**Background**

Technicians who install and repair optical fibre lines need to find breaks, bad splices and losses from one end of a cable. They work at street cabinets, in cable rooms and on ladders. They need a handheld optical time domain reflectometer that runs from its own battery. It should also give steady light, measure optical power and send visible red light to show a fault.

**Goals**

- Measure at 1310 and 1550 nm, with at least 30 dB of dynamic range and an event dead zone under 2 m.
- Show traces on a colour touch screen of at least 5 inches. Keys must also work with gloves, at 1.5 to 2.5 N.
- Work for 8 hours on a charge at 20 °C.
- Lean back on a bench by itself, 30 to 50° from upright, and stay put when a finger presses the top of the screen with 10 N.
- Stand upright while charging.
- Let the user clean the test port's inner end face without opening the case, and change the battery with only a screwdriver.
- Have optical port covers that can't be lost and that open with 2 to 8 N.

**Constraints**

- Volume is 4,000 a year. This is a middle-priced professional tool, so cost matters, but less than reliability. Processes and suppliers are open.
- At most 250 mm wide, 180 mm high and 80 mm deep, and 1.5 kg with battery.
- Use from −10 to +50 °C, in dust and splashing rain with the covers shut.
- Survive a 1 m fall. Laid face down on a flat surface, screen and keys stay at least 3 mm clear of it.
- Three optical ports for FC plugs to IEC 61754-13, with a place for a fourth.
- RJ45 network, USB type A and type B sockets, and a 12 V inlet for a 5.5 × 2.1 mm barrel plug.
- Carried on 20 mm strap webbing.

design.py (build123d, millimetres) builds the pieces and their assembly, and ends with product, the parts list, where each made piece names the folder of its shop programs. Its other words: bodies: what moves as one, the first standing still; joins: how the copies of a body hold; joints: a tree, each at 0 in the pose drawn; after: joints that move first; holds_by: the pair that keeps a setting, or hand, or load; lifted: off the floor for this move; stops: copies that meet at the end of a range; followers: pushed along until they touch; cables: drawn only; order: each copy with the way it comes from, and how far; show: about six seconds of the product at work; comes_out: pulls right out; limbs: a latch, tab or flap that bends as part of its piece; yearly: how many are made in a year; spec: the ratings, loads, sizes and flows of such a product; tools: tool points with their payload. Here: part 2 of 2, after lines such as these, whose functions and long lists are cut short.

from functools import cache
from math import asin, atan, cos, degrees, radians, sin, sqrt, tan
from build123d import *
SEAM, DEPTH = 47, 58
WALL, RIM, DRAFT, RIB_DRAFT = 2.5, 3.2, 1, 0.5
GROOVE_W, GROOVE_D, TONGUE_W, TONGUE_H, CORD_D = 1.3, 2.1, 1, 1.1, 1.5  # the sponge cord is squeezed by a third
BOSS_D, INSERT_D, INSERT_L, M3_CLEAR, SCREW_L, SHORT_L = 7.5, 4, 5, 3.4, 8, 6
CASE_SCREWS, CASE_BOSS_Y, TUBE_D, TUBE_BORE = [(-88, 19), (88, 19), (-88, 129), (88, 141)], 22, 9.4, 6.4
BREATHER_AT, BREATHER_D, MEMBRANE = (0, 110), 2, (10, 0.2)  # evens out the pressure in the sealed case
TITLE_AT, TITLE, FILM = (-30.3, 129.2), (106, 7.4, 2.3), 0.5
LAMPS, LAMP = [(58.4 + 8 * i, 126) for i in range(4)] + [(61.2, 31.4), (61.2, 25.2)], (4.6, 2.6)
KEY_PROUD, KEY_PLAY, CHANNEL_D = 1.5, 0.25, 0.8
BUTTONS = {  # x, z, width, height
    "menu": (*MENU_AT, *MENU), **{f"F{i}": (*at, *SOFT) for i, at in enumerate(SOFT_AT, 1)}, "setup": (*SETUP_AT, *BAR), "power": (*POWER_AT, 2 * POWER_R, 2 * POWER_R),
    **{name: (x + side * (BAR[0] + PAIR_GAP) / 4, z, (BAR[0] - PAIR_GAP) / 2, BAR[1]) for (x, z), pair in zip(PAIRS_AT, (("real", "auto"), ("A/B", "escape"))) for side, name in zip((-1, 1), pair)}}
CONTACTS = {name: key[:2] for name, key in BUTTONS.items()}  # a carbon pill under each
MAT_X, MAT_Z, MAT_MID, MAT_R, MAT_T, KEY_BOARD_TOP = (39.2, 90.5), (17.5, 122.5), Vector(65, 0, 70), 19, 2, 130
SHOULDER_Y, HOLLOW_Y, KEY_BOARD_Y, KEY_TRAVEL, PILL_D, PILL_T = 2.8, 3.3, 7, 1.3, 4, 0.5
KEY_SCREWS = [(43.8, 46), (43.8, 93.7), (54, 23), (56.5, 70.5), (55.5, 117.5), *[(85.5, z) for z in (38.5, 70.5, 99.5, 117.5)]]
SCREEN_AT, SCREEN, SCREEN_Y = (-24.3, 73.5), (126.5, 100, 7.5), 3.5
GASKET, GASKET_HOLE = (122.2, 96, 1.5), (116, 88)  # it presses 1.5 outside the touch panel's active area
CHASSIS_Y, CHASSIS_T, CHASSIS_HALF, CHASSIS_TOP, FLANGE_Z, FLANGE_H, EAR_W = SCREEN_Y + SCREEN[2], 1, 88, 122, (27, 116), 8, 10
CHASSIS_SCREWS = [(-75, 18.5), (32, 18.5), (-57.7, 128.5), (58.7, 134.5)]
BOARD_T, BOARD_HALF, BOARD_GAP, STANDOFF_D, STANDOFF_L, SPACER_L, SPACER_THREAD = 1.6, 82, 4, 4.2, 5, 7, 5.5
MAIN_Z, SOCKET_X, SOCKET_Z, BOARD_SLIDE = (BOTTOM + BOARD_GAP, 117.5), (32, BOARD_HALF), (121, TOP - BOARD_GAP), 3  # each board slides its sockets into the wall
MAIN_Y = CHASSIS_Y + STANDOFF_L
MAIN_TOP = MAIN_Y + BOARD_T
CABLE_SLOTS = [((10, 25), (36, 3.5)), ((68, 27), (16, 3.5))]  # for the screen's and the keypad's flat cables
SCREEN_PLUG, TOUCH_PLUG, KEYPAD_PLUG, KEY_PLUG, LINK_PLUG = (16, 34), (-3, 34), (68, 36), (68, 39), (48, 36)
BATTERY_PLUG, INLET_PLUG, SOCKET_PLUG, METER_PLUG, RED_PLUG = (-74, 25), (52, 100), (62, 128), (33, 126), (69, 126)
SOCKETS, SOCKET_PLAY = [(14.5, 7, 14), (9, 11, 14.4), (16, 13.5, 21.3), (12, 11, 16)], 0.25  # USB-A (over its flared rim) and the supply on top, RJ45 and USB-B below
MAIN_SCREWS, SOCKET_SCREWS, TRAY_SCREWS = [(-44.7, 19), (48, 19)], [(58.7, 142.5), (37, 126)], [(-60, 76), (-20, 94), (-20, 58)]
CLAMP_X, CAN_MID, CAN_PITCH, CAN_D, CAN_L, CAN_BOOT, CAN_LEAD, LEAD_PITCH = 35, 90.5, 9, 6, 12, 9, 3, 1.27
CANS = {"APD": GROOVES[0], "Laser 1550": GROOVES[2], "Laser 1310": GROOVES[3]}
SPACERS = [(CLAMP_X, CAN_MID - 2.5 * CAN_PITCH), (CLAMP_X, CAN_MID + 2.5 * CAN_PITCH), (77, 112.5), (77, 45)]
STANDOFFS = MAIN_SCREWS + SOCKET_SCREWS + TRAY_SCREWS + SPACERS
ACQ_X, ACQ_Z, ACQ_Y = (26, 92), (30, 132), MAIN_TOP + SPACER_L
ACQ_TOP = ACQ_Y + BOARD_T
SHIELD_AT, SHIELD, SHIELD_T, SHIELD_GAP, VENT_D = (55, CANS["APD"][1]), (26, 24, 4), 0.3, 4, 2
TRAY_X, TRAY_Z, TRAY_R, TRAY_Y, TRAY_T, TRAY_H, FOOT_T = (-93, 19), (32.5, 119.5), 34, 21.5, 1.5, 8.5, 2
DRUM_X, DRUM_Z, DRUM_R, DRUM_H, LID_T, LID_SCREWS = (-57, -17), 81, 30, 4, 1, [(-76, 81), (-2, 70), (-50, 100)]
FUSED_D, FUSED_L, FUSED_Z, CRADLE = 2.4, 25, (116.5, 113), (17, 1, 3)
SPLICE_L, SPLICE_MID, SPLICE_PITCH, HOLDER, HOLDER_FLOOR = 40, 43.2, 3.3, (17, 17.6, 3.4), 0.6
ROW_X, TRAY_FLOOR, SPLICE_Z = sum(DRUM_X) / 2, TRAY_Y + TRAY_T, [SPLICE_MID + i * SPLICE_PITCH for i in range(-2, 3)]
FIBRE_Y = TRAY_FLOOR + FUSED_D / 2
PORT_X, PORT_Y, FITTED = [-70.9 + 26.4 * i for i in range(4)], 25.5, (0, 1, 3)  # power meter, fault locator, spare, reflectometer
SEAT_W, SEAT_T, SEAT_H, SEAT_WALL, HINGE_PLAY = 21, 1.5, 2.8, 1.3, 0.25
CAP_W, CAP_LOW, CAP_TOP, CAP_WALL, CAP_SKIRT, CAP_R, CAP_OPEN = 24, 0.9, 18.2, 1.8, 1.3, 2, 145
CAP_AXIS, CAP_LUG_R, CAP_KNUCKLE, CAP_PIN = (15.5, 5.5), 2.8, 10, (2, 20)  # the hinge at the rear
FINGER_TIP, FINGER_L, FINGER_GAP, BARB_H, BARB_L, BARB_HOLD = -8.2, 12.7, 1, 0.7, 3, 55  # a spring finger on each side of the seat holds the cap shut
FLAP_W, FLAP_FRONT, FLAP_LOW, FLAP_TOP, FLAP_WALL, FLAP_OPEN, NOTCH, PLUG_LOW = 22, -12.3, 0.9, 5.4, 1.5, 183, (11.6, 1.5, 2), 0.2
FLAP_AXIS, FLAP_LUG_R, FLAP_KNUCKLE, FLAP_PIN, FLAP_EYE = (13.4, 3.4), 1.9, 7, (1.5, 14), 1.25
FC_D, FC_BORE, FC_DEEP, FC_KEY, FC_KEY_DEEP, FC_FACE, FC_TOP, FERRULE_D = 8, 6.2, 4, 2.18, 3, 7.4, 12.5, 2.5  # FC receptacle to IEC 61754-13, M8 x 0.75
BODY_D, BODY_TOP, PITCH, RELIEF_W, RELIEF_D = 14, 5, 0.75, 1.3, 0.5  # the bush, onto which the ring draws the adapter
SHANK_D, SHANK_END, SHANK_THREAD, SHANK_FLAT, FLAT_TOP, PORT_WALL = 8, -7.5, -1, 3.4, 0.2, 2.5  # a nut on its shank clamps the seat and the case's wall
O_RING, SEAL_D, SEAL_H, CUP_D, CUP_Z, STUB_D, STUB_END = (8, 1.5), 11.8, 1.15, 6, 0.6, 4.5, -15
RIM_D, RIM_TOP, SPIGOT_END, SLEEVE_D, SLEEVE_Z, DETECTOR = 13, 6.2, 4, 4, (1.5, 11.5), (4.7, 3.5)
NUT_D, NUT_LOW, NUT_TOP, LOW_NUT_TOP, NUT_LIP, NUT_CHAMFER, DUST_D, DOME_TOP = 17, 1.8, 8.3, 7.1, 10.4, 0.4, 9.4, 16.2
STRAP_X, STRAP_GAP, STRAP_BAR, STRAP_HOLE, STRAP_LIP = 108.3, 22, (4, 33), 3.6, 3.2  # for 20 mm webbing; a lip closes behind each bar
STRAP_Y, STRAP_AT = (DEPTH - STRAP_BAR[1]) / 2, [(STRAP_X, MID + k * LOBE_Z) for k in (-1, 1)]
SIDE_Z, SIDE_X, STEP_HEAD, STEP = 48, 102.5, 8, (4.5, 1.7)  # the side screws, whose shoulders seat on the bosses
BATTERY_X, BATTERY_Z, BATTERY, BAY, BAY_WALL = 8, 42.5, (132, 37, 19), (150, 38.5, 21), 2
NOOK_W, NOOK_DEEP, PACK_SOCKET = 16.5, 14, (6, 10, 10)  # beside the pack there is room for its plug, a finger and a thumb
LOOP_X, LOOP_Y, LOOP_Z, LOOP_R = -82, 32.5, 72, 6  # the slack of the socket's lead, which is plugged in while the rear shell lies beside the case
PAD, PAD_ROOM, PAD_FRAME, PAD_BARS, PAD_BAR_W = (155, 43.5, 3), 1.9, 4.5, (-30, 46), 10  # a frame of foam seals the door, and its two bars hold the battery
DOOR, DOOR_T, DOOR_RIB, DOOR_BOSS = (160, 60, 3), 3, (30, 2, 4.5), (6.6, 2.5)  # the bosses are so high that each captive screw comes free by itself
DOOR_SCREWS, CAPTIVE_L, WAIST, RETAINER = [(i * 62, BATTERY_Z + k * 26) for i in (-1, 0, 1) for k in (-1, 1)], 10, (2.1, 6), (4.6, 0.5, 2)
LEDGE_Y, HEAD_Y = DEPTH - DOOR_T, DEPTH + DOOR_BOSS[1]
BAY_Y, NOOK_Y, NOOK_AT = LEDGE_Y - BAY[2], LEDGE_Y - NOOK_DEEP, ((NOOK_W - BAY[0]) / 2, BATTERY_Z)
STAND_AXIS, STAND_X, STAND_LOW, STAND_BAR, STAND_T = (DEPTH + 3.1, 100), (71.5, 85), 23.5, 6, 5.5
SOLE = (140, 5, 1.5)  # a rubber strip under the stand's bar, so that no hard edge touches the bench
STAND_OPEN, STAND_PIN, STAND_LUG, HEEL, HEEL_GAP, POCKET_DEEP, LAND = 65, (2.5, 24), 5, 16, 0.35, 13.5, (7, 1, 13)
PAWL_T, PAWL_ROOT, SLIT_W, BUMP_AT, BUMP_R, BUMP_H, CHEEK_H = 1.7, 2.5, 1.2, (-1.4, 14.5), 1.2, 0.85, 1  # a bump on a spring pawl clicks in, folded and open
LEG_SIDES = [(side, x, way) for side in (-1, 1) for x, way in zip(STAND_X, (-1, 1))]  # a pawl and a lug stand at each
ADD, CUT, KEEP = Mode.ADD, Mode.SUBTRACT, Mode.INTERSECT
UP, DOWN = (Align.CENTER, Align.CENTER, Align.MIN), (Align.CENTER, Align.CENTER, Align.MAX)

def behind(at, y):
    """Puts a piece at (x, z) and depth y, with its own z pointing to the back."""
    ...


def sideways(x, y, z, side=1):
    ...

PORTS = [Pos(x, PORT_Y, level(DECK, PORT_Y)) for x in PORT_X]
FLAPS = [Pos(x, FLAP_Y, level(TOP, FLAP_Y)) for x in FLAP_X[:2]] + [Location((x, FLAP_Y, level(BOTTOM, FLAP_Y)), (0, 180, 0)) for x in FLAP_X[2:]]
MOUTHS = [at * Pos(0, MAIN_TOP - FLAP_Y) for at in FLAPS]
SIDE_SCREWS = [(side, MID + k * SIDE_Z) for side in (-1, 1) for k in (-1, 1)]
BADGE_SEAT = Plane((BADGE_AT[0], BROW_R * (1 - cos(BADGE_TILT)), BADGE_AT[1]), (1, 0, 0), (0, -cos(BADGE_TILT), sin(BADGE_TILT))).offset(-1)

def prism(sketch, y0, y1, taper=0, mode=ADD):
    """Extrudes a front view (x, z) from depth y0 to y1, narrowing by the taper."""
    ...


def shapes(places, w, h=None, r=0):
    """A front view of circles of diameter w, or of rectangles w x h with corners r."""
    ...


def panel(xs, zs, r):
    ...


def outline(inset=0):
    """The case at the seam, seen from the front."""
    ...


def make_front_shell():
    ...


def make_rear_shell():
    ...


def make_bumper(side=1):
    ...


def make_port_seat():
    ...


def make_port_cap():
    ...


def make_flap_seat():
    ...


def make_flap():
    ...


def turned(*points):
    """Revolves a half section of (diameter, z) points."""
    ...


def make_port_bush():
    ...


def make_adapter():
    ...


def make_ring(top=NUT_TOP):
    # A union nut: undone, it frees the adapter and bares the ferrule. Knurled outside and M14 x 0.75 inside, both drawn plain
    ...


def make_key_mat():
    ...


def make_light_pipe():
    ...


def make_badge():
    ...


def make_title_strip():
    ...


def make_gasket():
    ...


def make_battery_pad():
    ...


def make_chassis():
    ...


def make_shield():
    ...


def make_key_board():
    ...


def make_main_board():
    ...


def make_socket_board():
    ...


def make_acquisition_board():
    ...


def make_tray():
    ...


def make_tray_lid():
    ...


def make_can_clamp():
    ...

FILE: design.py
def make_door():
    with BuildPart() as p:
        prism(shapes([(0, BATTERY_Z)], *DOOR), LEDGE_Y, DEPTH)
        chamfer(p.faces().sort_by(Axis.Y)[-1].outer_wire().edges(), 0.4)
        prism(shapes([(0, BATTERY_Z)], *DOOR_RIB[:2], 1), DEPTH, DEPTH + DOOR_RIB[2], DRAFT)
        prism(shapes(DOOR_SCREWS, DOOR_BOSS[0]), DEPTH, HEAD_Y, DRAFT)
        prism(shapes(DOOR_SCREWS, M3_CLEAR), HEAD_Y, LEDGE_Y, mode=CUT)
        prism(shapes(DOOR_SCREWS, RETAINER[0] - 0.05), HEAD_Y, HEAD_Y - RETAINER[1], mode=CUT)
    return p.part

def make_stand():
    (y, z), (inner, outer) = STAND_AXIS, STAND_X

    def hoop(inset, top):
        outside = panel((inset - outer, outer - inset), (STAND_LOW + inset, z + 30), 9 - inset) & panel((-outer, outer), (0, top), 0)
        return outside - panel((-inner - inset, inner + inset), (STAND_LOW + STAND_BAR - inset, z + 40), 4 + inset)

    with BuildPart() as p:
        prism(hoop(0, z + HEEL), y - STAND_T / 2, y + STAND_T / 2, DRAFT)
        prism(hoop(2.2, z - 20), y - STAND_T / 2, y + STAND_T / 2 - 2.2, DRAFT, CUT)
        slits = [(side * (x - way * (PAWL_T + SLIT_W / 2)), z + PAWL_ROOT + HEEL / 2) for side, x, way in LEG_SIDES]
        prism(shapes(slits, SLIT_W, HEEL, 0.5), y + STAND_T / 2, y - STAND_T / 2, RIB_DRAFT, CUT)
        with Locations([Location((side * (x - way * 0.1), y + BUMP_AT[0], z + BUMP_AT[1]), (0, side * way * 90, 0)) for side, x, way in LEG_SIDES]):
            Cone(BUMP_R + 0.1, BUMP_R - BUMP_H, BUMP_H + 0.1, align=UP)
        with Locations(sideways(0, y, z)):
            Cylinder(STAND_PIN[0] / 2 + 0.1, 2 * outer, mode=CUT)
    return p.part


# Bought parts, by their outsides
def make_screw(d=3, length=SCREW_L, head=5.6, high=2.4, point=0.35):
    with BuildPart() as p:
        turned((0, -length), (d - 2 * min(point, 0.4 * d), -length), (d, point - length), (d, 0), (head, 0), (head, 0.45 * high), (0.6 * head, high), (0, high))
        with Locations((0, 0, high)):
            with PolarLocations(0, 2, 0, 180):
                Box(d, 0.25 * d, high / 2, align=DOWN, mode=CUT)
    return p.part


def make_captive_screw():
    with BuildPart() as p:
        add(make_screw(length=CAPTIVE_L))
        add(make_bush(M3_CLEAR, WAIST[1], WAIST[0], DOWN), mode=CUT)
    return p.part


def make_step_screw():
    with BuildPart() as p:
        add(make_screw(3, STEP[1] + INSERT_L, STEP_HEAD, 2))
        Cylinder(STEP[0] / 2, STEP[1], align=DOWN)
    return p.part

def make_bush(d, length, bore=3, align=UP):
    with BuildPart() as p:
        Cylinder(d / 2, length, align=align)
        if bore:
            Hole(bore / 2)
    return p.part


def make_pin(d, length):
    with BuildPart() as p:
        Cylinder(d / 2, length, align=UP)
        chamfer(p.edges().filter_by(GeomType.CIRCLE), d / 10)
    return p.part


def make_spacer():
    with BuildPart() as p:
        with BuildSketch():
            RegularPolygon(2.5, 6, major_radius=False)
        extrude(amount=SPACER_L)
        Cylinder(1.5, 6, align=DOWN)
        with Locations((0, 0, SPACER_L)):
            Cylinder(1.5, SPACER_THREAD, align=DOWN, mode=CUT)
    return p.part


def make_cord():
    with BuildPart() as p:
        path = (Plane.XZ.offset(GROOVE_D - SEAM - CORD_D / 2) * outline(RIM / 2)).wire()
        with BuildSketch(Plane(path @ 0, z_dir=path % 0)):
            Circle(CORD_D / 2)
        sweep(path=path)
    return p.part


def make_block(size, r):
    with BuildPart() as p:
        extrude(shapes([(0, 0)], *size[:2], r), size[2])
    return p.part


def make_battery():
    with BuildPart() as p:
        Box(*BATTERY, align=UP)
        fillet(p.edges().filter_by(Axis.X), 9)
    return p.part


def make_pack_socket():
    """Its flange lies on z = 0."""
    w, h, length = PACK_SOCKET
    with BuildPart() as p:
        extrude(shapes([(0, 0)], w + 3, h + 3, 1), 1)
        with Locations((0, 0, 1)):
            Box(w, h, length)
        fillet(p.edges().filter_by(Axis.Z), 0.5)
    return p.part


def make_splice_holder():
    """Its slots are a little narrower than the sleeves."""
    with BuildPart() as p:
        Box(*HOLDER, align=UP)
        with Locations((0, 0, HOLDER_FLOOR)):
            with GridLocations(0, SPLICE_PITCH, 1, len(SPLICE_Z)):
                Box(HOLDER[0], FUSED_D - 0.2, HOLDER[2], align=UP, mode=CUT)
    return p.part


def make_stub(d=FERRULE_D, top=FC_TOP - FC_FACE):
    """A ferrule or a detector's can on a flanged barrel, which stands in a bush's cup; its boot hangs into the case."""
    with BuildPart() as p:
        turned((0, STUB_END), (1.6, STUB_END), (3, SHANK_END), (STUB_D - 0.05, SHANK_END), (STUB_D - 0.05, CUP_Z), (CUP_D - 0.1, CUP_Z), (CUP_D - 0.1, CUP_Z + 0.7), (d, CUP_Z + 0.7), (d, top), (0, top))
    return p.part


def make_nut():
    with BuildPart() as p:
        with BuildSketch():
            RegularPolygon(6.5, 6, major_radius=False)
            Circle(SHANK_D / 2, mode=CUT)
        extrude(amount=4)
    return p.part


def make_o_ring():
    with BuildPart() as p:
        Torus(sum(O_RING) / 2, O_RING[1] / 2)
    return p.part


def make_dust_cap(top, r):
    with BuildPart() as p:
        with Locations((0, 0, RIM_TOP)):
            Cylinder(DUST_D / 2, top - RIM_TOP, align=UP)
            fillet(p.edges().group_by(Axis.Z)[-1], r)
            Cylinder(FC_D / 2 - 0.15, FC_TOP - RIM_TOP, align=UP, mode=CUT)  # it stretches over the thread
    return p.part


def make_can():
    """A coaxial laser or photodiode lying on the board: boot to the left, three leads bent down to the right."""
    with BuildPart() as p:
        with Locations(sideways(0, 0, CAN_D / 2)):
            Cylinder(CAN_D / 2, CAN_L)
            with Locations((0, 0, -CAN_L / 2)):
                Cone(0.8, 1.6, CAN_BOOT, align=DOWN)
        with Locations([(CAN_L / 2, k * LEAD_PITCH, CAN_D / 2) for k in (-1, 0, 1)]):
            Box(CAN_LEAD, 0.45, 0.45, align=(Align.MIN, Align.CENTER, Align.MAX))
            with Locations((CAN_LEAD, 0)):
                Box(0.45, 0.45, CAN_D / 2, align=DOWN)
    return p.part


def make_socket(size, hollows, tongues=()):
    """Its mouth is at z = 0 and it lies on the board at y = 0. Hollows and tongues: (width, y from, y to, z from, z to)."""
    with BuildPart() as p:
        Box(*size, align=(Align.CENTER, Align.MIN, Align.MAX))
        for rows, mode in ((hollows, CUT), (tongues, ADD)):
            for w, y0, y1, z0, z1 in rows:
                with Locations((0, y0, -z0)):
                    Box(w, y1 - y0, z1 - z0, align=(Align.CENTER, Align.MIN, Align.MAX), mode=mode)
    return p.part


def make_dc_jack():
    """For a 5.5 x 2.1 barrel plug."""
    with BuildPart() as p:
        Box(*SOCKETS[1], align=(Align.CENTER, Align.MIN, Align.MAX))
        with Locations((0, 6.5)):
            Cylinder(3.15, 10, align=DOWN, mode=CUT)
            with Locations((0, 0, -1)):
                Cylinder(1, 9, align=DOWN)
    return p.part


if __name__ == "__main__":
    screw, short_screw, insert, tapping = make_screw(), make_screw(length=SHORT_L), make_bush(INSERT_D, INSERT_L, align=DOWN), make_screw(2.2, 6.5, 4.2, 1.8, 1.76)
    port_seat, cap, flap_seat, flap, adapter, stub, ring, can = make_port_seat(), make_port_cap(), make_flap_seat(), make_flap(), make_adapter(), make_stub(), make_ring(), make_can()
    pipe, spacer, standoff, pill, fused = make_light_pipe(), make_spacer(), make_bush(STANDOFF_D, STANDOFF_L), make_bush(PILL_D, PILL_T, bore=0), make_pin(FUSED_D, FUSED_L)
    cap_pin, flap_pin, stand_pin, bar, dome = make_pin(*CAP_PIN), make_pin(*FLAP_PIN), make_pin(*STAND_PIN), make_pin(*STRAP_BAR), make_dust_cap(DOME_TOP, 4.4)
    usb_a = make_socket(SOCKETS[0], [(12.5, 1.2, 6.3, 0, 9)], [(11.1, 3.85, 5.7, 0.5, 9)])  # USB type A
    usb_b = make_socket(SOCKETS[3], [(8.45, 1.9, 9.7, 0, 9)], [(5.6, 4.2, 7.4, 0.5, 9)])  # USB type B
    rj45 = make_socket(SOCKETS[2], [(11.9, 5.2, 12, 0, 8.7), (6.3, 3.7, 12, 0, 11), (4.06, 1.4, 4, 0, 3), (6.3, 1.4, 4, 2.4, 11)])  # RJ45 to IEC 60603-7
    bush, nut, o_ring, splice = make_port_bush(), make_nut(), make_o_ring(), make_pin(FUSED_D, SPLICE_L)
    sleeve = lambda end: Pos(0, 0, end) * make_bush(SLEEVE_D - 0.05, SLEEVE_Z[1] - end, FERRULE_D)
    facing = lambda at, y: Location((at[0], y, at[1]), (90, 0, 0))
    assembly = Compound(children=[
        Location() * make_front_shell(),  # Front shell-1
        Location() * make_rear_shell(),  # Rear shell-1
        facing(BREATHER_AT, DEPTH - WALL) * make_bush(*MEMBRANE, 0),  # Vent membrane-1
        Location() * make_cord(),  # Seam cord-1
        Location() * make_bumper(-1),  # Left bumper-1
        Location() * make_bumper(1),  # Right bumper-1
        *[behind((side * x, z), STRAP_Y) * bar for side in (-1, 1) for x, z in STRAP_AT],  # Strap bar
        *[at * port_seat for at in PORTS],  # Port seat
        *[at * cap for at in PORTS],  # Port cap
        *[at * sideways(-CAP_PIN[1] / 2, *CAP_AXIS) * cap_pin for at in PORTS],  # Cap pin
        *[at * flap_seat for at in FLAPS],  # Flap seat
        *[at * flap for at in FLAPS],  # Flap
        *[at * sideways(-FLAP_PIN[1] / 2, *FLAP_AXIS) * flap_pin for at in FLAPS],  # Flap pin
        *[PORTS[i] * bush for i in FITTED],  # Port bush
        *[PORTS[i] * Pos(0, 0, SEAL_H / 2) * o_ring for i in FITTED],  # Port seal
        *[PORTS[i] * Pos(0, 0, -PORT_WALL - 4) * nut for i in FITTED],  # Port nut
        PORTS[0] * make_stub(*DETECTOR),  # PIN diode-1
        PORTS[1] * stub,  # Red laser-1
        PORTS[3] * stub,  # Ferrule stub-1
        *[PORTS[i] * adapter for i in FITTED],  # FC adapter
        PORTS[0] * sleeve(SPIGOT_END),  # Meter sleeve-1
        *[PORTS[i] * sleeve(SLEEVE_Z[0]) for i in FITTED[1:]],  # Split sleeve
        PORTS[0] * make_ring(LOW_NUT_TOP),  # Low ring-1
        *[PORTS[i] * ring for i in FITTED[1:]],  # Knurled ring
        PORTS[0] * make_dust_cap(FC_TOP + 0.8, 0.6),  # Flat dust cap-1
        *[PORTS[i] * dome for i in FITTED[1:]],  # Domed dust cap
        Pos(MAT_MID) * make_key_mat(),  # Key mat-1
        *[behind(at, KEY_BOARD_Y - KEY_TRAVEL - PILL_T) * pill for at in CONTACTS.values()],  # Carbon pill
        *[Pos(x, 0, z) * pipe for x, z in LAMPS],  # Light pipe
        facing((0, 0), KEY_BOARD_Y + BOARD_T) * make_key_board(),  # Key board-1
        *[behind(at, KEY_BOARD_Y + BOARD_T) * tapping for at in KEY_SCREWS],  # Key board screw
        facing(TITLE_AT, FILM + 0.1) * make_title_strip(),  # Title strip-1
        BADGE_SEAT.location * make_badge(),  # Badge-1
        facing((0, 0), WALL + GASKET[2]) * make_gasket(),  # Screen gasket-1
        behind(SCREEN_AT, SCREEN_Y) * make_block(SCREEN, 0.5),  # Screen-1
        behind((0, 0), CHASSIS_Y) * make_chassis(),  # Chassis-1
        *[behind(at, CHASSIS_Y) * standoff for at in STANDOFFS],  # Standoff
        behind((0, 0), MAIN_Y) * make_main_board(),  # Main board-1
        behind((0, 0), MAIN_Y) * make_socket_board(),  # Socket board-1
        MOUTHS[0] * usb_a,  # USB-A socket-1
        MOUTHS[1] * make_dc_jack(),  # DC jack-1
        MOUTHS[2] * rj45,  # RJ45 jack-1
        MOUTHS[3] * usb_b,  # USB-B socket-1
        *[behind(at, MAIN_TOP) * spacer for at in SPACERS],  # Spacer
        behind((0, 0), ACQ_Y) * make_acquisition_board(),  # Acquisition board-1
        facing(SHIELD_AT, ACQ_TOP + SHIELD[2]) * make_shield(),  # Shield-1
        behind(CANS["APD"], ACQ_TOP) * can,  # APD-1
        behind(CANS["Laser 1550"], ACQ_TOP) * can,  # Laser 1550-1
        behind(CANS["Laser 1310"], ACQ_TOP) * can,  # Laser 1310-1
        Location() * make_can_clamp(),  # Can clamp-1
        Location() * make_tray(),  # Fibre tray-1
        sideways(ROW_X - FUSED_L / 2, FIBRE_Y, FUSED_Z[0]) * fused,  # Combiner-1
        sideways(ROW_X - FUSED_L / 2, FIBRE_Y, FUSED_Z[1]) * fused,  # Coupler-1
        behind((ROW_X, SPLICE_MID), TRAY_FLOOR) * make_splice_holder(),  # Splice holder-1
        *[sideways(ROW_X - SPLICE_L / 2, FIBRE_Y + HOLDER_FLOOR, z) * splice for z in SPLICE_Z],  # Splice sleeve
        facing((0, 0), TRAY_Y + TRAY_H + LID_T) * make_tray_lid(),  # Tray lid-1
        *[behind(at, TRAY_Y + TRAY_H + LID_T) * tapping for at in LID_SCREWS],  # Lid screw
        behind(NOOK_AT, NOOK_Y) * make_pack_socket(),  # Battery socket-1
        behind((BATTERY_X, BATTERY_Z), BAY_Y) * make_battery(),  # Battery-1
        behind((0, BATTERY_Z), LEDGE_Y - PAD[2]) * make_battery_pad(),  # Battery pad-1
        Location() * make_door(),  # Battery door-1
        *[behind(at, HEAD_Y - RETAINER[1]) * make_bush(*RETAINER) for at in DOOR_SCREWS],  # Retaining washer
        Location() * make_stand(),  # Stand-1
        Location((0, STAND_AXIS[0] - STAND_T / 2, STAND_LOW), (DRAFT, 0, 0)) * Pos(0, STAND_T / 2, -SOLE[2]) * make_block(SOLE, 1),  # Stand sole-1
        *[sideways((sum(STAND_X) - STAND_PIN[1]) / 2, *STAND_AXIS, side) * stand_pin for side in (-1, 1)],  # Stand pin
        *[behind(at, y) * insert for places, y in ((CHASSIS_SCREWS, CHASSIS_Y), (CASE_SCREWS, CASE_BOSS_Y), (DOOR_SCREWS, LEDGE_Y)) for at in places],  # Insert
        *[sideways(SIDE_X, DEPTH / 2, z, side) * insert for side, z in SIDE_SCREWS],  # Insert
        *[behind(at, CHASSIS_Y + CHASSIS_T) * short_screw for at in CHASSIS_SCREWS],  # Chassis screw
        *[behind(at, y) * screw for places, y in ((TRAY_SCREWS, MAIN_TOP + FOOT_T), (SPACERS[:2], ACQ_TOP + FOOT_T)) for at in places],  # Optics screw
        *[behind(at, y) * short_screw for places, y in ((MAIN_SCREWS + SOCKET_SCREWS, MAIN_TOP), (SPACERS[2:], ACQ_TOP)) for at in places],  # Board screw
        *[behind(at, CASE_BOSS_Y + WALL) * screw for at in CASE_SCREWS],  # Case screw
        *[sideways(SIDE_X + STEP[1], DEPTH / 2, z, side) * make_step_screw() for side, z in SIDE_SCREWS],  # Bumper screw
        *[behind(at, HEAD_Y) * make_captive_screw() for at in DOOR_SCREWS],  # Door screw
    ])


GREY, ORANGE = "#3f424b plastic", "#f8722e plastic"
BACK, FRONT, LEFT, RIGHT, RISE, FALL = [0, 1, 0], [0, -1, 0], [-1, 0, 0], [1, 0, 0], [0, 0, 1], [0, 0, -1]
COMBINER_Z, COUPLER_Z, FIBRE_R = *FUSED_Z, DRUM_R + 1
SOLDERED = {"Main board-1": ["RJ45 jack-1", "USB-B socket-1"], "Socket board-1": ["USB-A socket-1", "DC jack-1"]}
STUBS, SLEEVES = ["PIN diode-1", "Red laser-1", "Ferrule stub-1"], ["Meter sleeve-1", "Split sleeve-1", "Split sleeve-2"]
DUST_CAPS, RINGS, KEY_ROOT = ["Flat dust cap-1", "Domed dust cap-1", "Domed dust cap-2"], ["Low ring-1", "Knurled ring-1", "Knurled ring-2"], 60
KEY_TURN = round(degrees(KEY_TRAVEL / KEY_ROOT), 2)
SCREEN_SLOT, KEYPAD_SLOT = (at[1] for at, size in CABLE_SLOTS)


def made(name, material, finish, **more):
    return {name: {"folder": name.lower().replace(" ", "_"), "material": material, "finish": finish, **more}}


def bought(name, what, material, finish, grams, **more):
    return {name: {"bought": what, "material": material, "finish": finish, "grams": grams, **more}}


def copies(name, last, first=1):
    return [f"{name}-{i}" for i in range(first, last + 1)]


def put(names, way=BACK, travel=60):
    return {"put": [names] if isinstance(names, str) else names, "from": way, "travel": travel}


def point(place, x, y, z):
    return [round(v, 2) for v in (place * Pos(x, y, z)).position]


def thread(male, d, pitch, z0, z1):
    return {"male": male, "d": d, "pitch": pitch, "from": [0, 0, z0], "to": [0, 0, z1]}


def cable(d, finish, *points):
    """points: x, y, z and the heading there."""
    return {"d": d, "finish": finish, "through": [["case", list(p[:3]), p[3]] for p in points]}


def flat_cable(width, *points):  # drawn by its two edges
    return [cable(1, "white plastic", *[(x + side * width / 2, *rest) for x, *rest in points]) for side in (-1, 1)]


def battery_lead(i):
    """One wire from the pack to its socket, and one from there through a loop to the main board."""
    x, y, half, back = NOOK_AT[0], NOOK_Y + 1, PACK_SOCKET[2] / 2, LOOP_Y + 2 * LOOP_R
    z, lane, plug = (middle + 2.5 * i for middle in (BATTERY_Z, LOOP_X, BATTERY_PLUG[0]))
    return [[(BATTERY_X - BATTERY[0] / 2, NOOK_Y + 10, z, LEFT), (x, y + half, z, FRONT)],
            [(x, y - half, z, FRONT), (x - 4.5, LOOP_Y, z, LEFT), (lane, LOOP_Y, z + 12, RISE), (lane, LOOP_Y, LOOP_Z, RISE), (lane, LOOP_Y + LOOP_R, LOOP_Z + LOOP_R, BACK), (lane, back, LOOP_Z, FALL),
             (lane, back, BATTERY_Z, FALL), (lane + 2, 36, 29, [1, -2, -1]), (plug, MAIN_TOP + 9, BATTERY_PLUG[1], FRONT), (plug, MAIN_TOP, BATTERY_PLUG[1], FRONT)]]


def port_lead(port, plug, colours):
    """From a port's boot, behind the other ports, to its plug on the acquisition board."""
    x, y, z = point(PORTS[port], 0, 0, STUB_END)
    over = ACQ_TOP + 8 + 3 * port
    return [cable(0.6, f"{colour} plastic", (x, y, z, FALL), (x + 4, y + 4, z - 2.5, [1, 1, 0]), (x + 16, over, z + i, RIGHT), (plug[0] - 8, over, z + i, RIGHT),
                  (plug[0] + i - (len(colours) - 1) / 2, ACQ_TOP, plug[1], FRONT)) for i, colour in enumerate(colours)]


def half_turn(drum, top, bottom, lift=0):
    """Points round a drum: down the left one from a top row to a bottom row, or up the right one."""
    angles = [radians(90 + 180 * drum + 20 * i) for i in range(10)]
    return [(DRUM_X[drum] + FIBRE_R * cos(a), FIBRE_Y + lift * (1 - i / 9), (top - FIBRE_R if sin(a) > 0 else bottom + FIBRE_R) + FIBRE_R * sin(a), [-sin(a), 0, cos(a)]) for i, a in enumerate(angles)]

def from_can(name, row):
    """An S over the right drum, then down the left one to a splice."""
    turn = half_turn(0, DRUM_Z + FIBRE_R, row, DRUM_H)
    (x0, z0), (x1, y1, z1, way) = (CLAMP_X - CAN_L / 2 - CAN_BOOT, CANS[name][1]), turn[0]
    slope = 2 * atan((z1 - z0) / (x0 - x1))
    return [(x0, ACQ_TOP + CAN_D / 2, z0, LEFT), ((x0 + x1) / 2, y1, (z0 + z1) / 2, [-cos(slope), 0, sin(slope)]), *turn]

def fibres():
    """Each of five runs has its splice, and none bends tighter than the drums. The spare turns are left out"""
    leaves = lambda z, row: [(ROW_X - FUSED_L / 2, FIBRE_Y, z, LEFT), *half_turn(0, z, row)]
    enters = lambda z, row: [*half_turn(1, z, row), (ROW_X + FUSED_L / 2, FIBRE_Y, z, LEFT)]
    a, b, c, d, e = SPLICE_Z
    runs = [from_can("Laser 1310", a), enters(COMBINER_Z, a), from_can("Laser 1550", b), enters(COMBINER_Z, b), leaves(COMBINER_Z, c), enters(COUPLER_Z, c),
            from_can("APD", d), enters(COUPLER_Z, d), leaves(COUPLER_Z, e), [*half_turn(1, COUPLER_Z, e)[:6], (*point(PORTS[3], 0, 0, STUB_END), RISE)]]
    return [cable(0.9, "yellow plastic", *run) for run in runs]


def pinned(i, seat, lid, pin, way):
    return [{"group": f"{lid} {i}", "steps": [{"put": [f"{seat}-{i}"]}, put(f"{lid}-{i}", FRONT if lid == "Port cap" else way, 35), put(f"{pin}-{i}", [1, 0, 0], 25)]}, put(f"@{lid} {i}", way, 25)]


def fit_port(i, port):
    bush, seal, nut, adapter = (f"{name}-{i + 1}" for name in ("Port bush", "Port seal", "Port nut", "FC adapter"))
    from_above = lambda name: {**put(name, RISE, 20), "aside": {f"Port cap-{port + 1}": [0, 0, 45]}}
    return [{"group": f"bush {i}", "steps": [{"put": [bush]}, put(STUBS[i], RISE, 25), put(seal, FALL, 20)]}, from_above(f"@bush {i}"), put(nut, FALL, 15),
            {"group": f"adapter {i}", "steps": [{"put": [adapter]}, put(SLEEVES[i], FALL, 15)]}, *map(from_above, (f"@adapter {i}", RINGS[i], DUST_CAPS[i]))]


def slide_in(board, way):
    """It goes in beside its place, and slides its sockets into the wall."""
    name = board[:-2].lower()
    return [{"group": name, "steps": [{"put": [board]}, put(SOLDERED[board], BACK, 20)]}, {"put": [f"@{name}"], "path": [[0, 0, way * BOARD_SLIDE], [0, 60, 0]]}]


def key_limb(name, x, z, w, h):
    return {"name": f"{name} key", "of": "Key mat-1", "box": [point(Pos(-MAT_MID), x + k * (w / 2 + 0.1), y, z + k * (h / 2 + 0.1)) for k, y in ((-1, -KEY_PROUD - 0.1), (1, KEY_BOARD_Y - KEY_TRAVEL - PILL_T + 0.05))],
            "at": [x, SHOULDER_Y, z + KEY_ROOT], "axis": RIGHT, "range": [0, KEY_TURN], "with": [f"Carbon pill-{list(CONTACTS).index(name) + 1}"]}


def finger_limb(i, side):
    """The cap's skirt bends the seat's finger inward."""
    x, root = side * SEAT_W / 2, FINGER_TIP + FINGER_L
    return {"name": f"finger {i} {'left' if side < 0 else 'right'}", "of": f"Port seat-{i}", "box": [[x - SEAT_WALL - 0.2, FINGER_TIP - 0.2, 0], [x + SEAT_WALL + 0.2, root, SEAT_H + 0.2]],
            "at": point(PORTS[i - 1], x - side * SEAT_WALL / 2, root, 0), "axis": [0, 0, -side], "range": [0, 4]}


def pawl_limb(i, side, x, way):
    """The pocket's wall bends a pawl of the stand's heel inward."""
    (y, z), x = STAND_AXIS, side * (x - way * PAWL_T / 2)
    return {"name": f"pawl {i}", "of": "Stand-1", "box": [[x - PAWL_T - 0.1, y - STAND_T, z + PAWL_ROOT], [x + PAWL_T + 0.1, y + STAND_T, z + HEEL + 0.2]],
            "at": [x, y, z + PAWL_ROOT], "axis": [0, -side * way, 0], "range": [0, 4]}


FINGERS = {i: [finger_limb(i, side) for side in (-1, 1)] for i in range(1, 5)}
PAWLS = [pawl_limb(i, *at) for i, at in enumerate(LEG_SIDES, 1)]

product = {
    "name": "Handheld optical time domain reflectometer",
    "yearly": 4000,
    "pieces": {
        **made("Front shell", "PC-ABS", GREY), **made("Rear shell", "PC-ABS", GREY), **made("Battery door", "PC-ABS", GREY), **made("Stand", "PC-ABS", GREY),
        **made("Left bumper", "TPU", ORANGE), **made("Right bumper", "TPU", ORANGE),
        **made("Port seat", "PC-ABS", GREY), **made("Port cap", "PC-ABS", ORANGE), **made("Flap seat", "PC-ABS", GREY), **made("Flap", "TPU", ORANGE),
        **made("Port bush", "brass C360", "nickel", threads=[thread(True, BODY_D, PITCH, SEAT_T, BODY_TOP), thread(True, SHANK_D, PITCH, SHANK_END, SHANK_THREAD)]),
        **made("FC adapter", "brass C360", "nickel", threads=[thread(True, FC_D, PITCH, RIM_TOP + RELIEF_W, FC_TOP)]),
        **made("Knurled ring", "brass C360", "nickel", threads=[thread(False, BODY_D, PITCH, NUT_LOW, RIM_TOP - RELIEF_W)]),
        **made("Low ring", "brass C360", "nickel", threads=[thread(False, BODY_D, PITCH, NUT_LOW, RIM_TOP - RELIEF_W)]),
        **made("Key mat", "silicone", ORANGE), **made("Light pipe", "PC", "clear"), **made("Badge", "PC", "black plastic"), **made("Title strip", "PC", GREY),
        **made("Screen gasket", "foam", "black foam"), **made("Battery pad", "foam", "black foam"),
        **made("Chassis", "galvanised steel DX51D", "zinc steel"), **made("Shield", "nickel silver", "nickel silver"),
        **made("Fibre tray", "PC-ABS", "black plastic"), **made("Tray lid", "PC", "clear"), **made("Can clamp", "PC-ABS", "black plastic"),
        **made("Key board", "FR4", "green"), **made("Main board", "FR4", "green"), **made("Socket board", "FR4", "green"), **made("Acquisition board", "FR4", "green"),
        **bought("Screen", "5.6 inch TFT display 640 x 480 with touch panel and LED backlight, 5 V 1.2 W", "glass", "#16233f plastic", 130),
        **bought("Battery", "lithium-ion battery pack 7.4 V 5200 mAh (2S2P) with protection circuit, thermistor 10k B4300 and plug lead", "PVC", "blue plastic", 195),
        **bought("Battery socket", "3-way panel socket, 2.5 pitch, potted, with a plug lead 130 long", "PA6", "white plastic", 2),
        **bought("Laser 1310", "pulsed laser diode 1310 nm 60 mW with monitor photodiode, coaxial can with fibre tail", "stainless steel 304", "stainless steel", 3),
        **bought("Laser 1550", "pulsed laser diode 1550 nm 60 mW with monitor photodiode, coaxial can with fibre tail", "stainless steel 304", "stainless steel", 3),
        **bought("Red laser", "laser diode 650 nm 10 mW with monitor photodiode, in a barrel with a 2.5 ferrule, crimped lead and separate plug housing", "stainless steel 304", "stainless steel", 1.5),  # the housing goes on once the lead is through the bush
        **bought("APD", "InGaAs avalanche photodiode 50 V, coaxial can with fibre tail", "stainless steel 304", "stainless steel", 3),
        **bought("PIN diode", "InGaAs PIN photodiode, 1.5 mm active area, TO-46 window can on a barrel with plug lead", "stainless steel 304", "stainless steel", 1.5),
        **bought("Combiner", "fused fibre combiner 1310/1550 nm in a tube 2.4 x 25", "stainless steel 304", "stainless steel", 1),
        **bought("Coupler", "fused fibre coupler 50/50 in a tube 2.4 x 25", "stainless steel 304", "stainless steel", 1),
        **bought("Splice sleeve", f"fibre splice protection sleeve {FUSED_D} x {SPLICE_L} with a steel rod", "PP", "clear", 0.3),
        **bought("Splice holder", "self-adhesive rubber clip for five splice sleeves", "rubber", "black rubber", 0.6),
        **bought("Ferrule stub", "single-mode ferrule stub 2.5 in a flanged barrel with fibre tail", "stainless steel 304", "stainless steel", 1.5),
        **bought("Split sleeve", "zirconia split sleeve for 2.5 ferrules, floating in a steel holder 4 x 10", "stainless steel 304", "stainless steel", 0.5),
        **bought("Meter sleeve", "zirconia guide sleeve for a 2.5 ferrule in a steel holder 4 x 7.5", "stainless steel 304", "stainless steel", 0.4),
        **bought("Vent membrane", "self-adhesive vent 10 across, ePTFE membrane on a PET backing", "PET", "white plastic", 0.02),
        **bought("Domed dust cap", "soft dust cap for FC, domed", "rubber", "#e0242c plastic", 0.4), **bought("Flat dust cap", "soft dust cap for FC, flat", "rubber", "#e0242c plastic", 0.3),
        **bought("Carbon pill", "conductive carbon pill 4 x 0.5", "silicone", "black rubber", 0.01),
        **bought("Stand sole", f"self-adhesive rubber strip {SOLE[1]} x {SOLE[2]}, cut to {SOLE[0]}", "rubber", "black rubber", 1.3),
        **bought("Seam cord", "closed-cell silicone sponge cord 1.5, cut to length and joined", "foam", "black foam", 0.5),
        **bought("USB-A socket", "USB type A socket, right-angle", "brass C260", "nickel", 2), **bought("USB-B socket", "USB type B socket, right-angle", "brass C260", "nickel", 3),
        **bought("RJ45 jack", "RJ45 jack with magnetics, right-angle", "brass C260", "nickel", 6), **bought("DC jack", "DC barrel socket 5.5 x 2.1, 12 V 2 A, right-angle", "PBT-GF30", "black plastic", 2),
        **bought("Spacer", f"hexagon spacer M3 x {SPACER_L}, male-female", "brass C360", "nickel", 1.4, threads=[thread(True, 3, 0.5, 0, -6), thread(False, 3, 0.5, SPACER_L, SPACER_L - SPACER_THREAD)]),
        **{name: {"bought": f"knurled pin {d} x {length} for plastics, knurled at one end", "material": "stainless steel 303", "finish": "stainless steel"}  # drawn plain
           for name, (d, length) in (("Cap pin", CAP_PIN), ("Flap pin", FLAP_PIN), ("Stand pin", STAND_PIN), ("Strap bar", STRAP_BAR))},
        **{f"{name} screw": {"bought": f"ISO7045 M3x{length}", "material": "stainless steel 304"} for name, length in (("Chassis", SHORT_L), ("Board", SHORT_L), ("Optics", SCREW_L))},  # with a nylon locking patch
        **bought("Case screw", f"pan head sealing screw M3 x {SCREW_L}, rubber ring under the head", "stainless steel 304", "stainless steel", 0.7, threads=[thread(True, 3, 0.5, 0, -SCREW_L)]),
        **bought("Bumper screw", f"step screw M3 x {INSERT_L}, shoulder {STEP[0]} x {STEP[1]}", "stainless steel 304", "stainless steel", 1, threads=[thread(True, 3, 0.5, -STEP[1], -STEP[1] - INSERT_L)]),
        **bought("Door screw", f"captive pan head screw M3 x {CAPTIVE_L} with a waisted shank", "stainless steel 304", "stainless steel", 0.7, threads=[thread(True, 3, 0.5, -WAIST[1], -CAPTIVE_L)]),
        **bought("Retaining washer", "nylon retaining washer for M3", "PA6", "white plastic", 0.01, flexible=True),
        "Key board screw": {"bought": "TAPPING 2.2x6.5"}, "Lid screw": {"bought": "TAPPING 2.2x6.5"},
        "Port nut": {"bought": f"ISO4035 M{SHANK_D}x{PITCH}", "material": "stainless steel 304"}, "Port seal": {"bought": f"ORING {O_RING[0]}x{O_RING[1]}"},
        "Insert": {"bought": f"INSERT M3x{INSERT_L}"}, "Standoff": {"bought": f"STANDOFF M3x{STANDOFF_L}"}},
    "bodies": {"case": ["Front shell-1"], "stand": ["Stand-1", "Stand sole-1"], **{f"cap {i}": [f"Port cap-{i}"] for i in range(1, 5)}, **{f"flap {i}": [f"Flap-{i}"] for i in range(1, 5)},
               **{f"dust cap {i}": [name] for i, name in enumerate(DUST_CAPS, 1)}},
    "joins": [
        *[[part, "Front shell-1", "glue"] for part in ["Port seat-3", *copies("Flap seat", 4), *copies("Light pipe", len(LAMPS))]],  # the other three port seats are clamped
        *[[f"{pin}-{i}", f"{seat}-{i}", "press"] for pin, seat in (("Cap pin", "Port seat"), ("Flap pin", "Flap seat")) for i in range(1, 5)],
        *[[f"Port nut-{i}", f"Port bush-{i}", "glue"] for i in range(1, 4)],  # locked with varnish, since the plastic under it creeps
        *[[stub, f"Port bush-{i}", "glue"] for i, stub in enumerate(STUBS, 1)],  # bush and stub are renewed as one
        *[[sleeve, f"FC adapter-{i}", "glue"] for i, sleeve in enumerate(SLEEVES, 1)],  # and so are adapter and sleeve
        *[[f"Insert-{i}", "Rear shell-1" if 9 <= i <= 14 else "Front shell-1", "press"] for i in range(1, 19)],  # knurled, and melted in
        *[[standoff, "Chassis-1", "press"] for standoff in copies("Standoff", len(STANDOFFS))],  # self-clinching
        *[[f"Strap bar-{i}", "Left bumper-1" if i < 3 else "Right bumper-1", "press"] for i in range(1, 5)],
        *[[pin, "Rear shell-1", "press"] for pin in copies("Stand pin", 2)],
        *[[washer, "Battery door-1", "press"] for washer in copies("Retaining washer", 6)],  # the screw's waist slides in it, and the thread stops at it
        *[[pill, "Key mat-1", "overmould"] for pill in copies("Carbon pill", len(CONTACTS))],
        *[[socket, board, "solder"] for board, pair in SOLDERED.items() for socket in pair],
        *[[f"{part}-1", "Acquisition board-1", "solder"] for part in (*CANS, "Shield")],
        *[[f"{can}-1", "Can clamp-1", "glue"] for can in CANS],  # bedded in soft adhesive, which takes up the grooves' play
        *[[f"{part}-1", f"{on}-1", "glue"] for part, on in (("Badge", "Front shell"), ("Title strip", "Front shell"), ("Screen gasket", "Front shell"), ("Battery pad", "Battery door"),
                                                              ("Vent membrane", "Rear shell"), ("Stand sole", "Stand"), ("Battery socket", "Rear shell"), ("Combiner", "Fibre tray"), ("Coupler", "Fibre tray"), ("Splice holder", "Fibre tray"))],
        *[[sleeve, "Splice holder-1", "clamp"] for sleeve in copies("Splice sleeve", 5)]],
    "joints": [
        *[{"name": f"cap {i}", "type": "hinge", "on": "case", "moves": f"cap {i}", "at": point(at, 0, *CAP_AXIS), "axis": LEFT, "range": [0, CAP_OPEN],
           "holds_by": [f"Port cap-{i}", f"finger {i} left"]} for i, at in enumerate(PORTS, 1)],  # both fingers hold it shut, and its weight open
        *[{"name": f"flap {i}", "type": "hinge", "on": "case", "moves": f"flap {i}", "at": point(at, 0, *FLAP_AXIS), "axis": LEFT if i < 3 else RIGHT, "range": [0, FLAP_OPEN],
           "holds_by": [f"Flap-{i}", f"Flap pin-{i}"], "lifted": i > 2} for i, at in enumerate(FLAPS, 1)],
        *[{"name": f"dust cap {i}", "type": "slide", "on": "case", "moves": f"dust cap {i}", "at": point(PORTS[port], 0, 0, FC_TOP), "axis": RISE, "range": [0, 20], "comes_out": True,
           "after": {f"cap {port + 1}": CAP_OPEN}, "holds_by": [name, f"FC adapter-{i}"]} for i, (port, name) in enumerate(zip(FITTED, DUST_CAPS), 1)],
        {"name": "stand", "type": "hinge", "on": "case", "moves": "stand", "at": [0, *STAND_AXIS], "axis": RIGHT, "range": [0, STAND_OPEN], "holds_by": ["Rear shell-1", "pawl 1"]}],  # all four pawls hold it
    "stops": [
        *[{"joint": f"cap {i}", "at": at, "between": [f"Port cap-{i}", other]} for i in range(1, 5) for at, other in ((0, f"Port seat-{i}"), (CAP_OPEN, "Rear shell-1"))],
        *[{"joint": f"flap {i}", "at": at, "between": [f"Flap-{i}", other]} for i in range(1, 5) for at, other in ((0, f"Flap seat-{i}"), (FLAP_OPEN, "Rear shell-1"))],
        {"joint": "stand", "at": STAND_OPEN, "between": ["Stand-1", "Rear shell-1"]}],
    "limbs": [key_limb(name, *key) for name, key in BUTTONS.items()] + [finger for pair in FINGERS.values() for finger in pair] + PAWLS,
    "followers": [{"joint": limb["name"], "between": [limb["name"], other], "toward": -1} for other, limbs in [*[(f"Port cap-{i}", pair) for i, pair in FINGERS.items()], ("Rear shell-1", PAWLS)] for limb in limbs],
    "order": [
        {"put": ["Front shell-1"]}, put(copies("Insert", 8)), put(copies("Insert", 16, 15), LEFT, 10), put(copies("Insert", 18, 17), RIGHT, 10),
        *[step for i in range(1, 5) for step in pinned(i, "Port seat", "Port cap", "Cap pin", RISE) + pinned(i, "Flap seat", "Flap", "Flap pin", RISE if i < 3 else FALL)],
        *[step for i, port in enumerate(FITTED) for step in fit_port(i, port)],
        {"group": "keypad", "steps": [{"put": ["Key mat-1"]}, put(copies("Carbon pill", len(CONTACTS)), BACK, 5)]},  # the pills lie in the mat's mould
        put(copies("Light pipe", len(LAMPS))), put("@keypad"), put("Key board-1"), put(copies("Key board screw", len(KEY_SCREWS))), put("Screen gasket-1"), put("Screen-1"),
        {"group": "chassis", "steps": [{"put": ["Chassis-1"]}, put(copies("Standoff", len(STANDOFFS)), FRONT, 10)]}, put("@chassis"), put(copies("Chassis screw", 4)),
        *slide_in("Main board-1", 1), *slide_in("Socket board-1", -1), put(copies("Board screw", 4)), put(copies("Spacer", 4)),
        {"group": "acquisition", "steps": [{"put": ["Acquisition board-1"]}, put([f"{name}-1" for name in CANS], BACK, 15), put("Shield-1", BACK, 15)]},
        put("Fibre tray-1"), put(copies("Optics screw", 3)), put("@acquisition"), put("Can clamp-1"), put(copies("Optics screw", 5, 4) + copies("Board screw", 6, 5)),
        put(["Combiner-1", "Coupler-1", "Splice holder-1"]), put(copies("Splice sleeve", 5)), put("Tray lid-1"), put(copies("Lid screw", 3)), put("Seam cord-1"),
        {"group": "back", "steps": [{"put": ["Rear shell-1"]}, put([*copies("Insert", 14, 9), "Battery socket-1"]), put("Vent membrane-1", FRONT)]}, put("@back"), put(copies("Case screw", 4)),
        {"group": "door", "steps": [{"put": ["Battery door-1"]}, put("Battery pad-1", FRONT, 15), put(copies("Retaining washer", 6)), put(copies("Door screw", 6))]}, put("Battery-1"), put("@door"),
        {"group": "prop", "steps": [{"put": ["Stand-1"]}, put("Stand sole-1", FALL, 15)]}, put("@prop"), put("Stand pin-1", LEFT, 30), put("Stand pin-2", RIGHT, 30),
        put("Left bumper-1", LEFT, 30), put("Right bumper-1", RIGHT, 30), put(copies("Bumper screw", 2), LEFT, 20), put(copies("Bumper screw", 4, 3), RIGHT, 20), put(copies("Strap bar", 4)),
        put(["Title strip-1", "Badge-1"], FRONT, 15)],
    "cables": [
        *[cable(1.4, f"{colour} plastic", *run) for i, colour in enumerate(("red", "white", "black"), -1) for run in battery_lead(i)],
        *[wire for (x, z), width in ((SCREEN_PLUG, 19), (TOUCH_PLUG, 2)) for wire in flat_cable(width, (x, CHASSIS_Y, SCREEN_SLOT, BACK), (x, MAIN_TOP, SCREEN_SLOT, BACK), (x, MAIN_TOP + 1, z, RISE))],
        *flat_cable(4, (KEY_PLUG[0], KEY_BOARD_Y + BOARD_T + 1, KEY_PLUG[1], FALL), (KEY_PLUG[0], CHASSIS_Y, KEYPAD_SLOT, BACK), (KEYPAD_PLUG[0], MAIN_TOP, KEYPAD_SLOT, BACK), (KEYPAD_PLUG[0], MAIN_TOP + 1, KEYPAD_PLUG[1], RISE)),
        *flat_cable(7, (LINK_PLUG[0], MAIN_TOP + 1, LINK_PLUG[1], FALL), (LINK_PLUG[0], ACQ_Y - 2, ACQ_Z[0] - 5, BACK), (LINK_PLUG[0], ACQ_TOP + 1, LINK_PLUG[1], RISE)),
        *flat_cable(10, (INLET_PLUG[0], MAIN_TOP + 2, INLET_PLUG[1], RISE), (SOCKET_PLUG[0], MAIN_TOP + 2, SOCKET_PLUG[1], RISE)),  # its wires don't cross: pin 1 to pin 6
        *port_lead(0, METER_PLUG, ("white", "black")), *port_lead(1, RED_PLUG, ("red", "black", "white")), *fibres()],

    "spec": {"size": [227, 70, 160], "grams": 1300, "volts": 12, "watts": 4, "run_hours": 8, "celsius": [-10, 50],  # 4 W at work, 14 W at the inlet while it also charges
             "mates": [["FC adapter-3", f"M{FC_D}x{PITCH}"], ["RJ45 jack-1", "RJ45 jack"]],
             "swap": {"pull": BACK, "grip": "Battery door-1", "tools": True, "undo": copies("Door screw", 6), "release": "stand"}},
    "show": [
        {"move": {**{f"cap {i}": CAP_OPEN for i in range(1, 5)}, "flap 1": 120, "flap 2": 120, "stand": STAND_OPEN}, "seconds": 1.6},
        {"move": {"dust cap 3": 20}, "seconds": 0.8},
        {"move": {"power key": KEY_TURN}, "seconds": 0.4}, {"move": {"power key": 0}, "seconds": 0.3}, {"light": True, "seconds": 1},
        {"move": {"auto key": KEY_TURN}, "seconds": 0.4}, {"move": {"auto key": 0}, "seconds": 0.3}, {"light": True, "seconds": 1.2}],
}
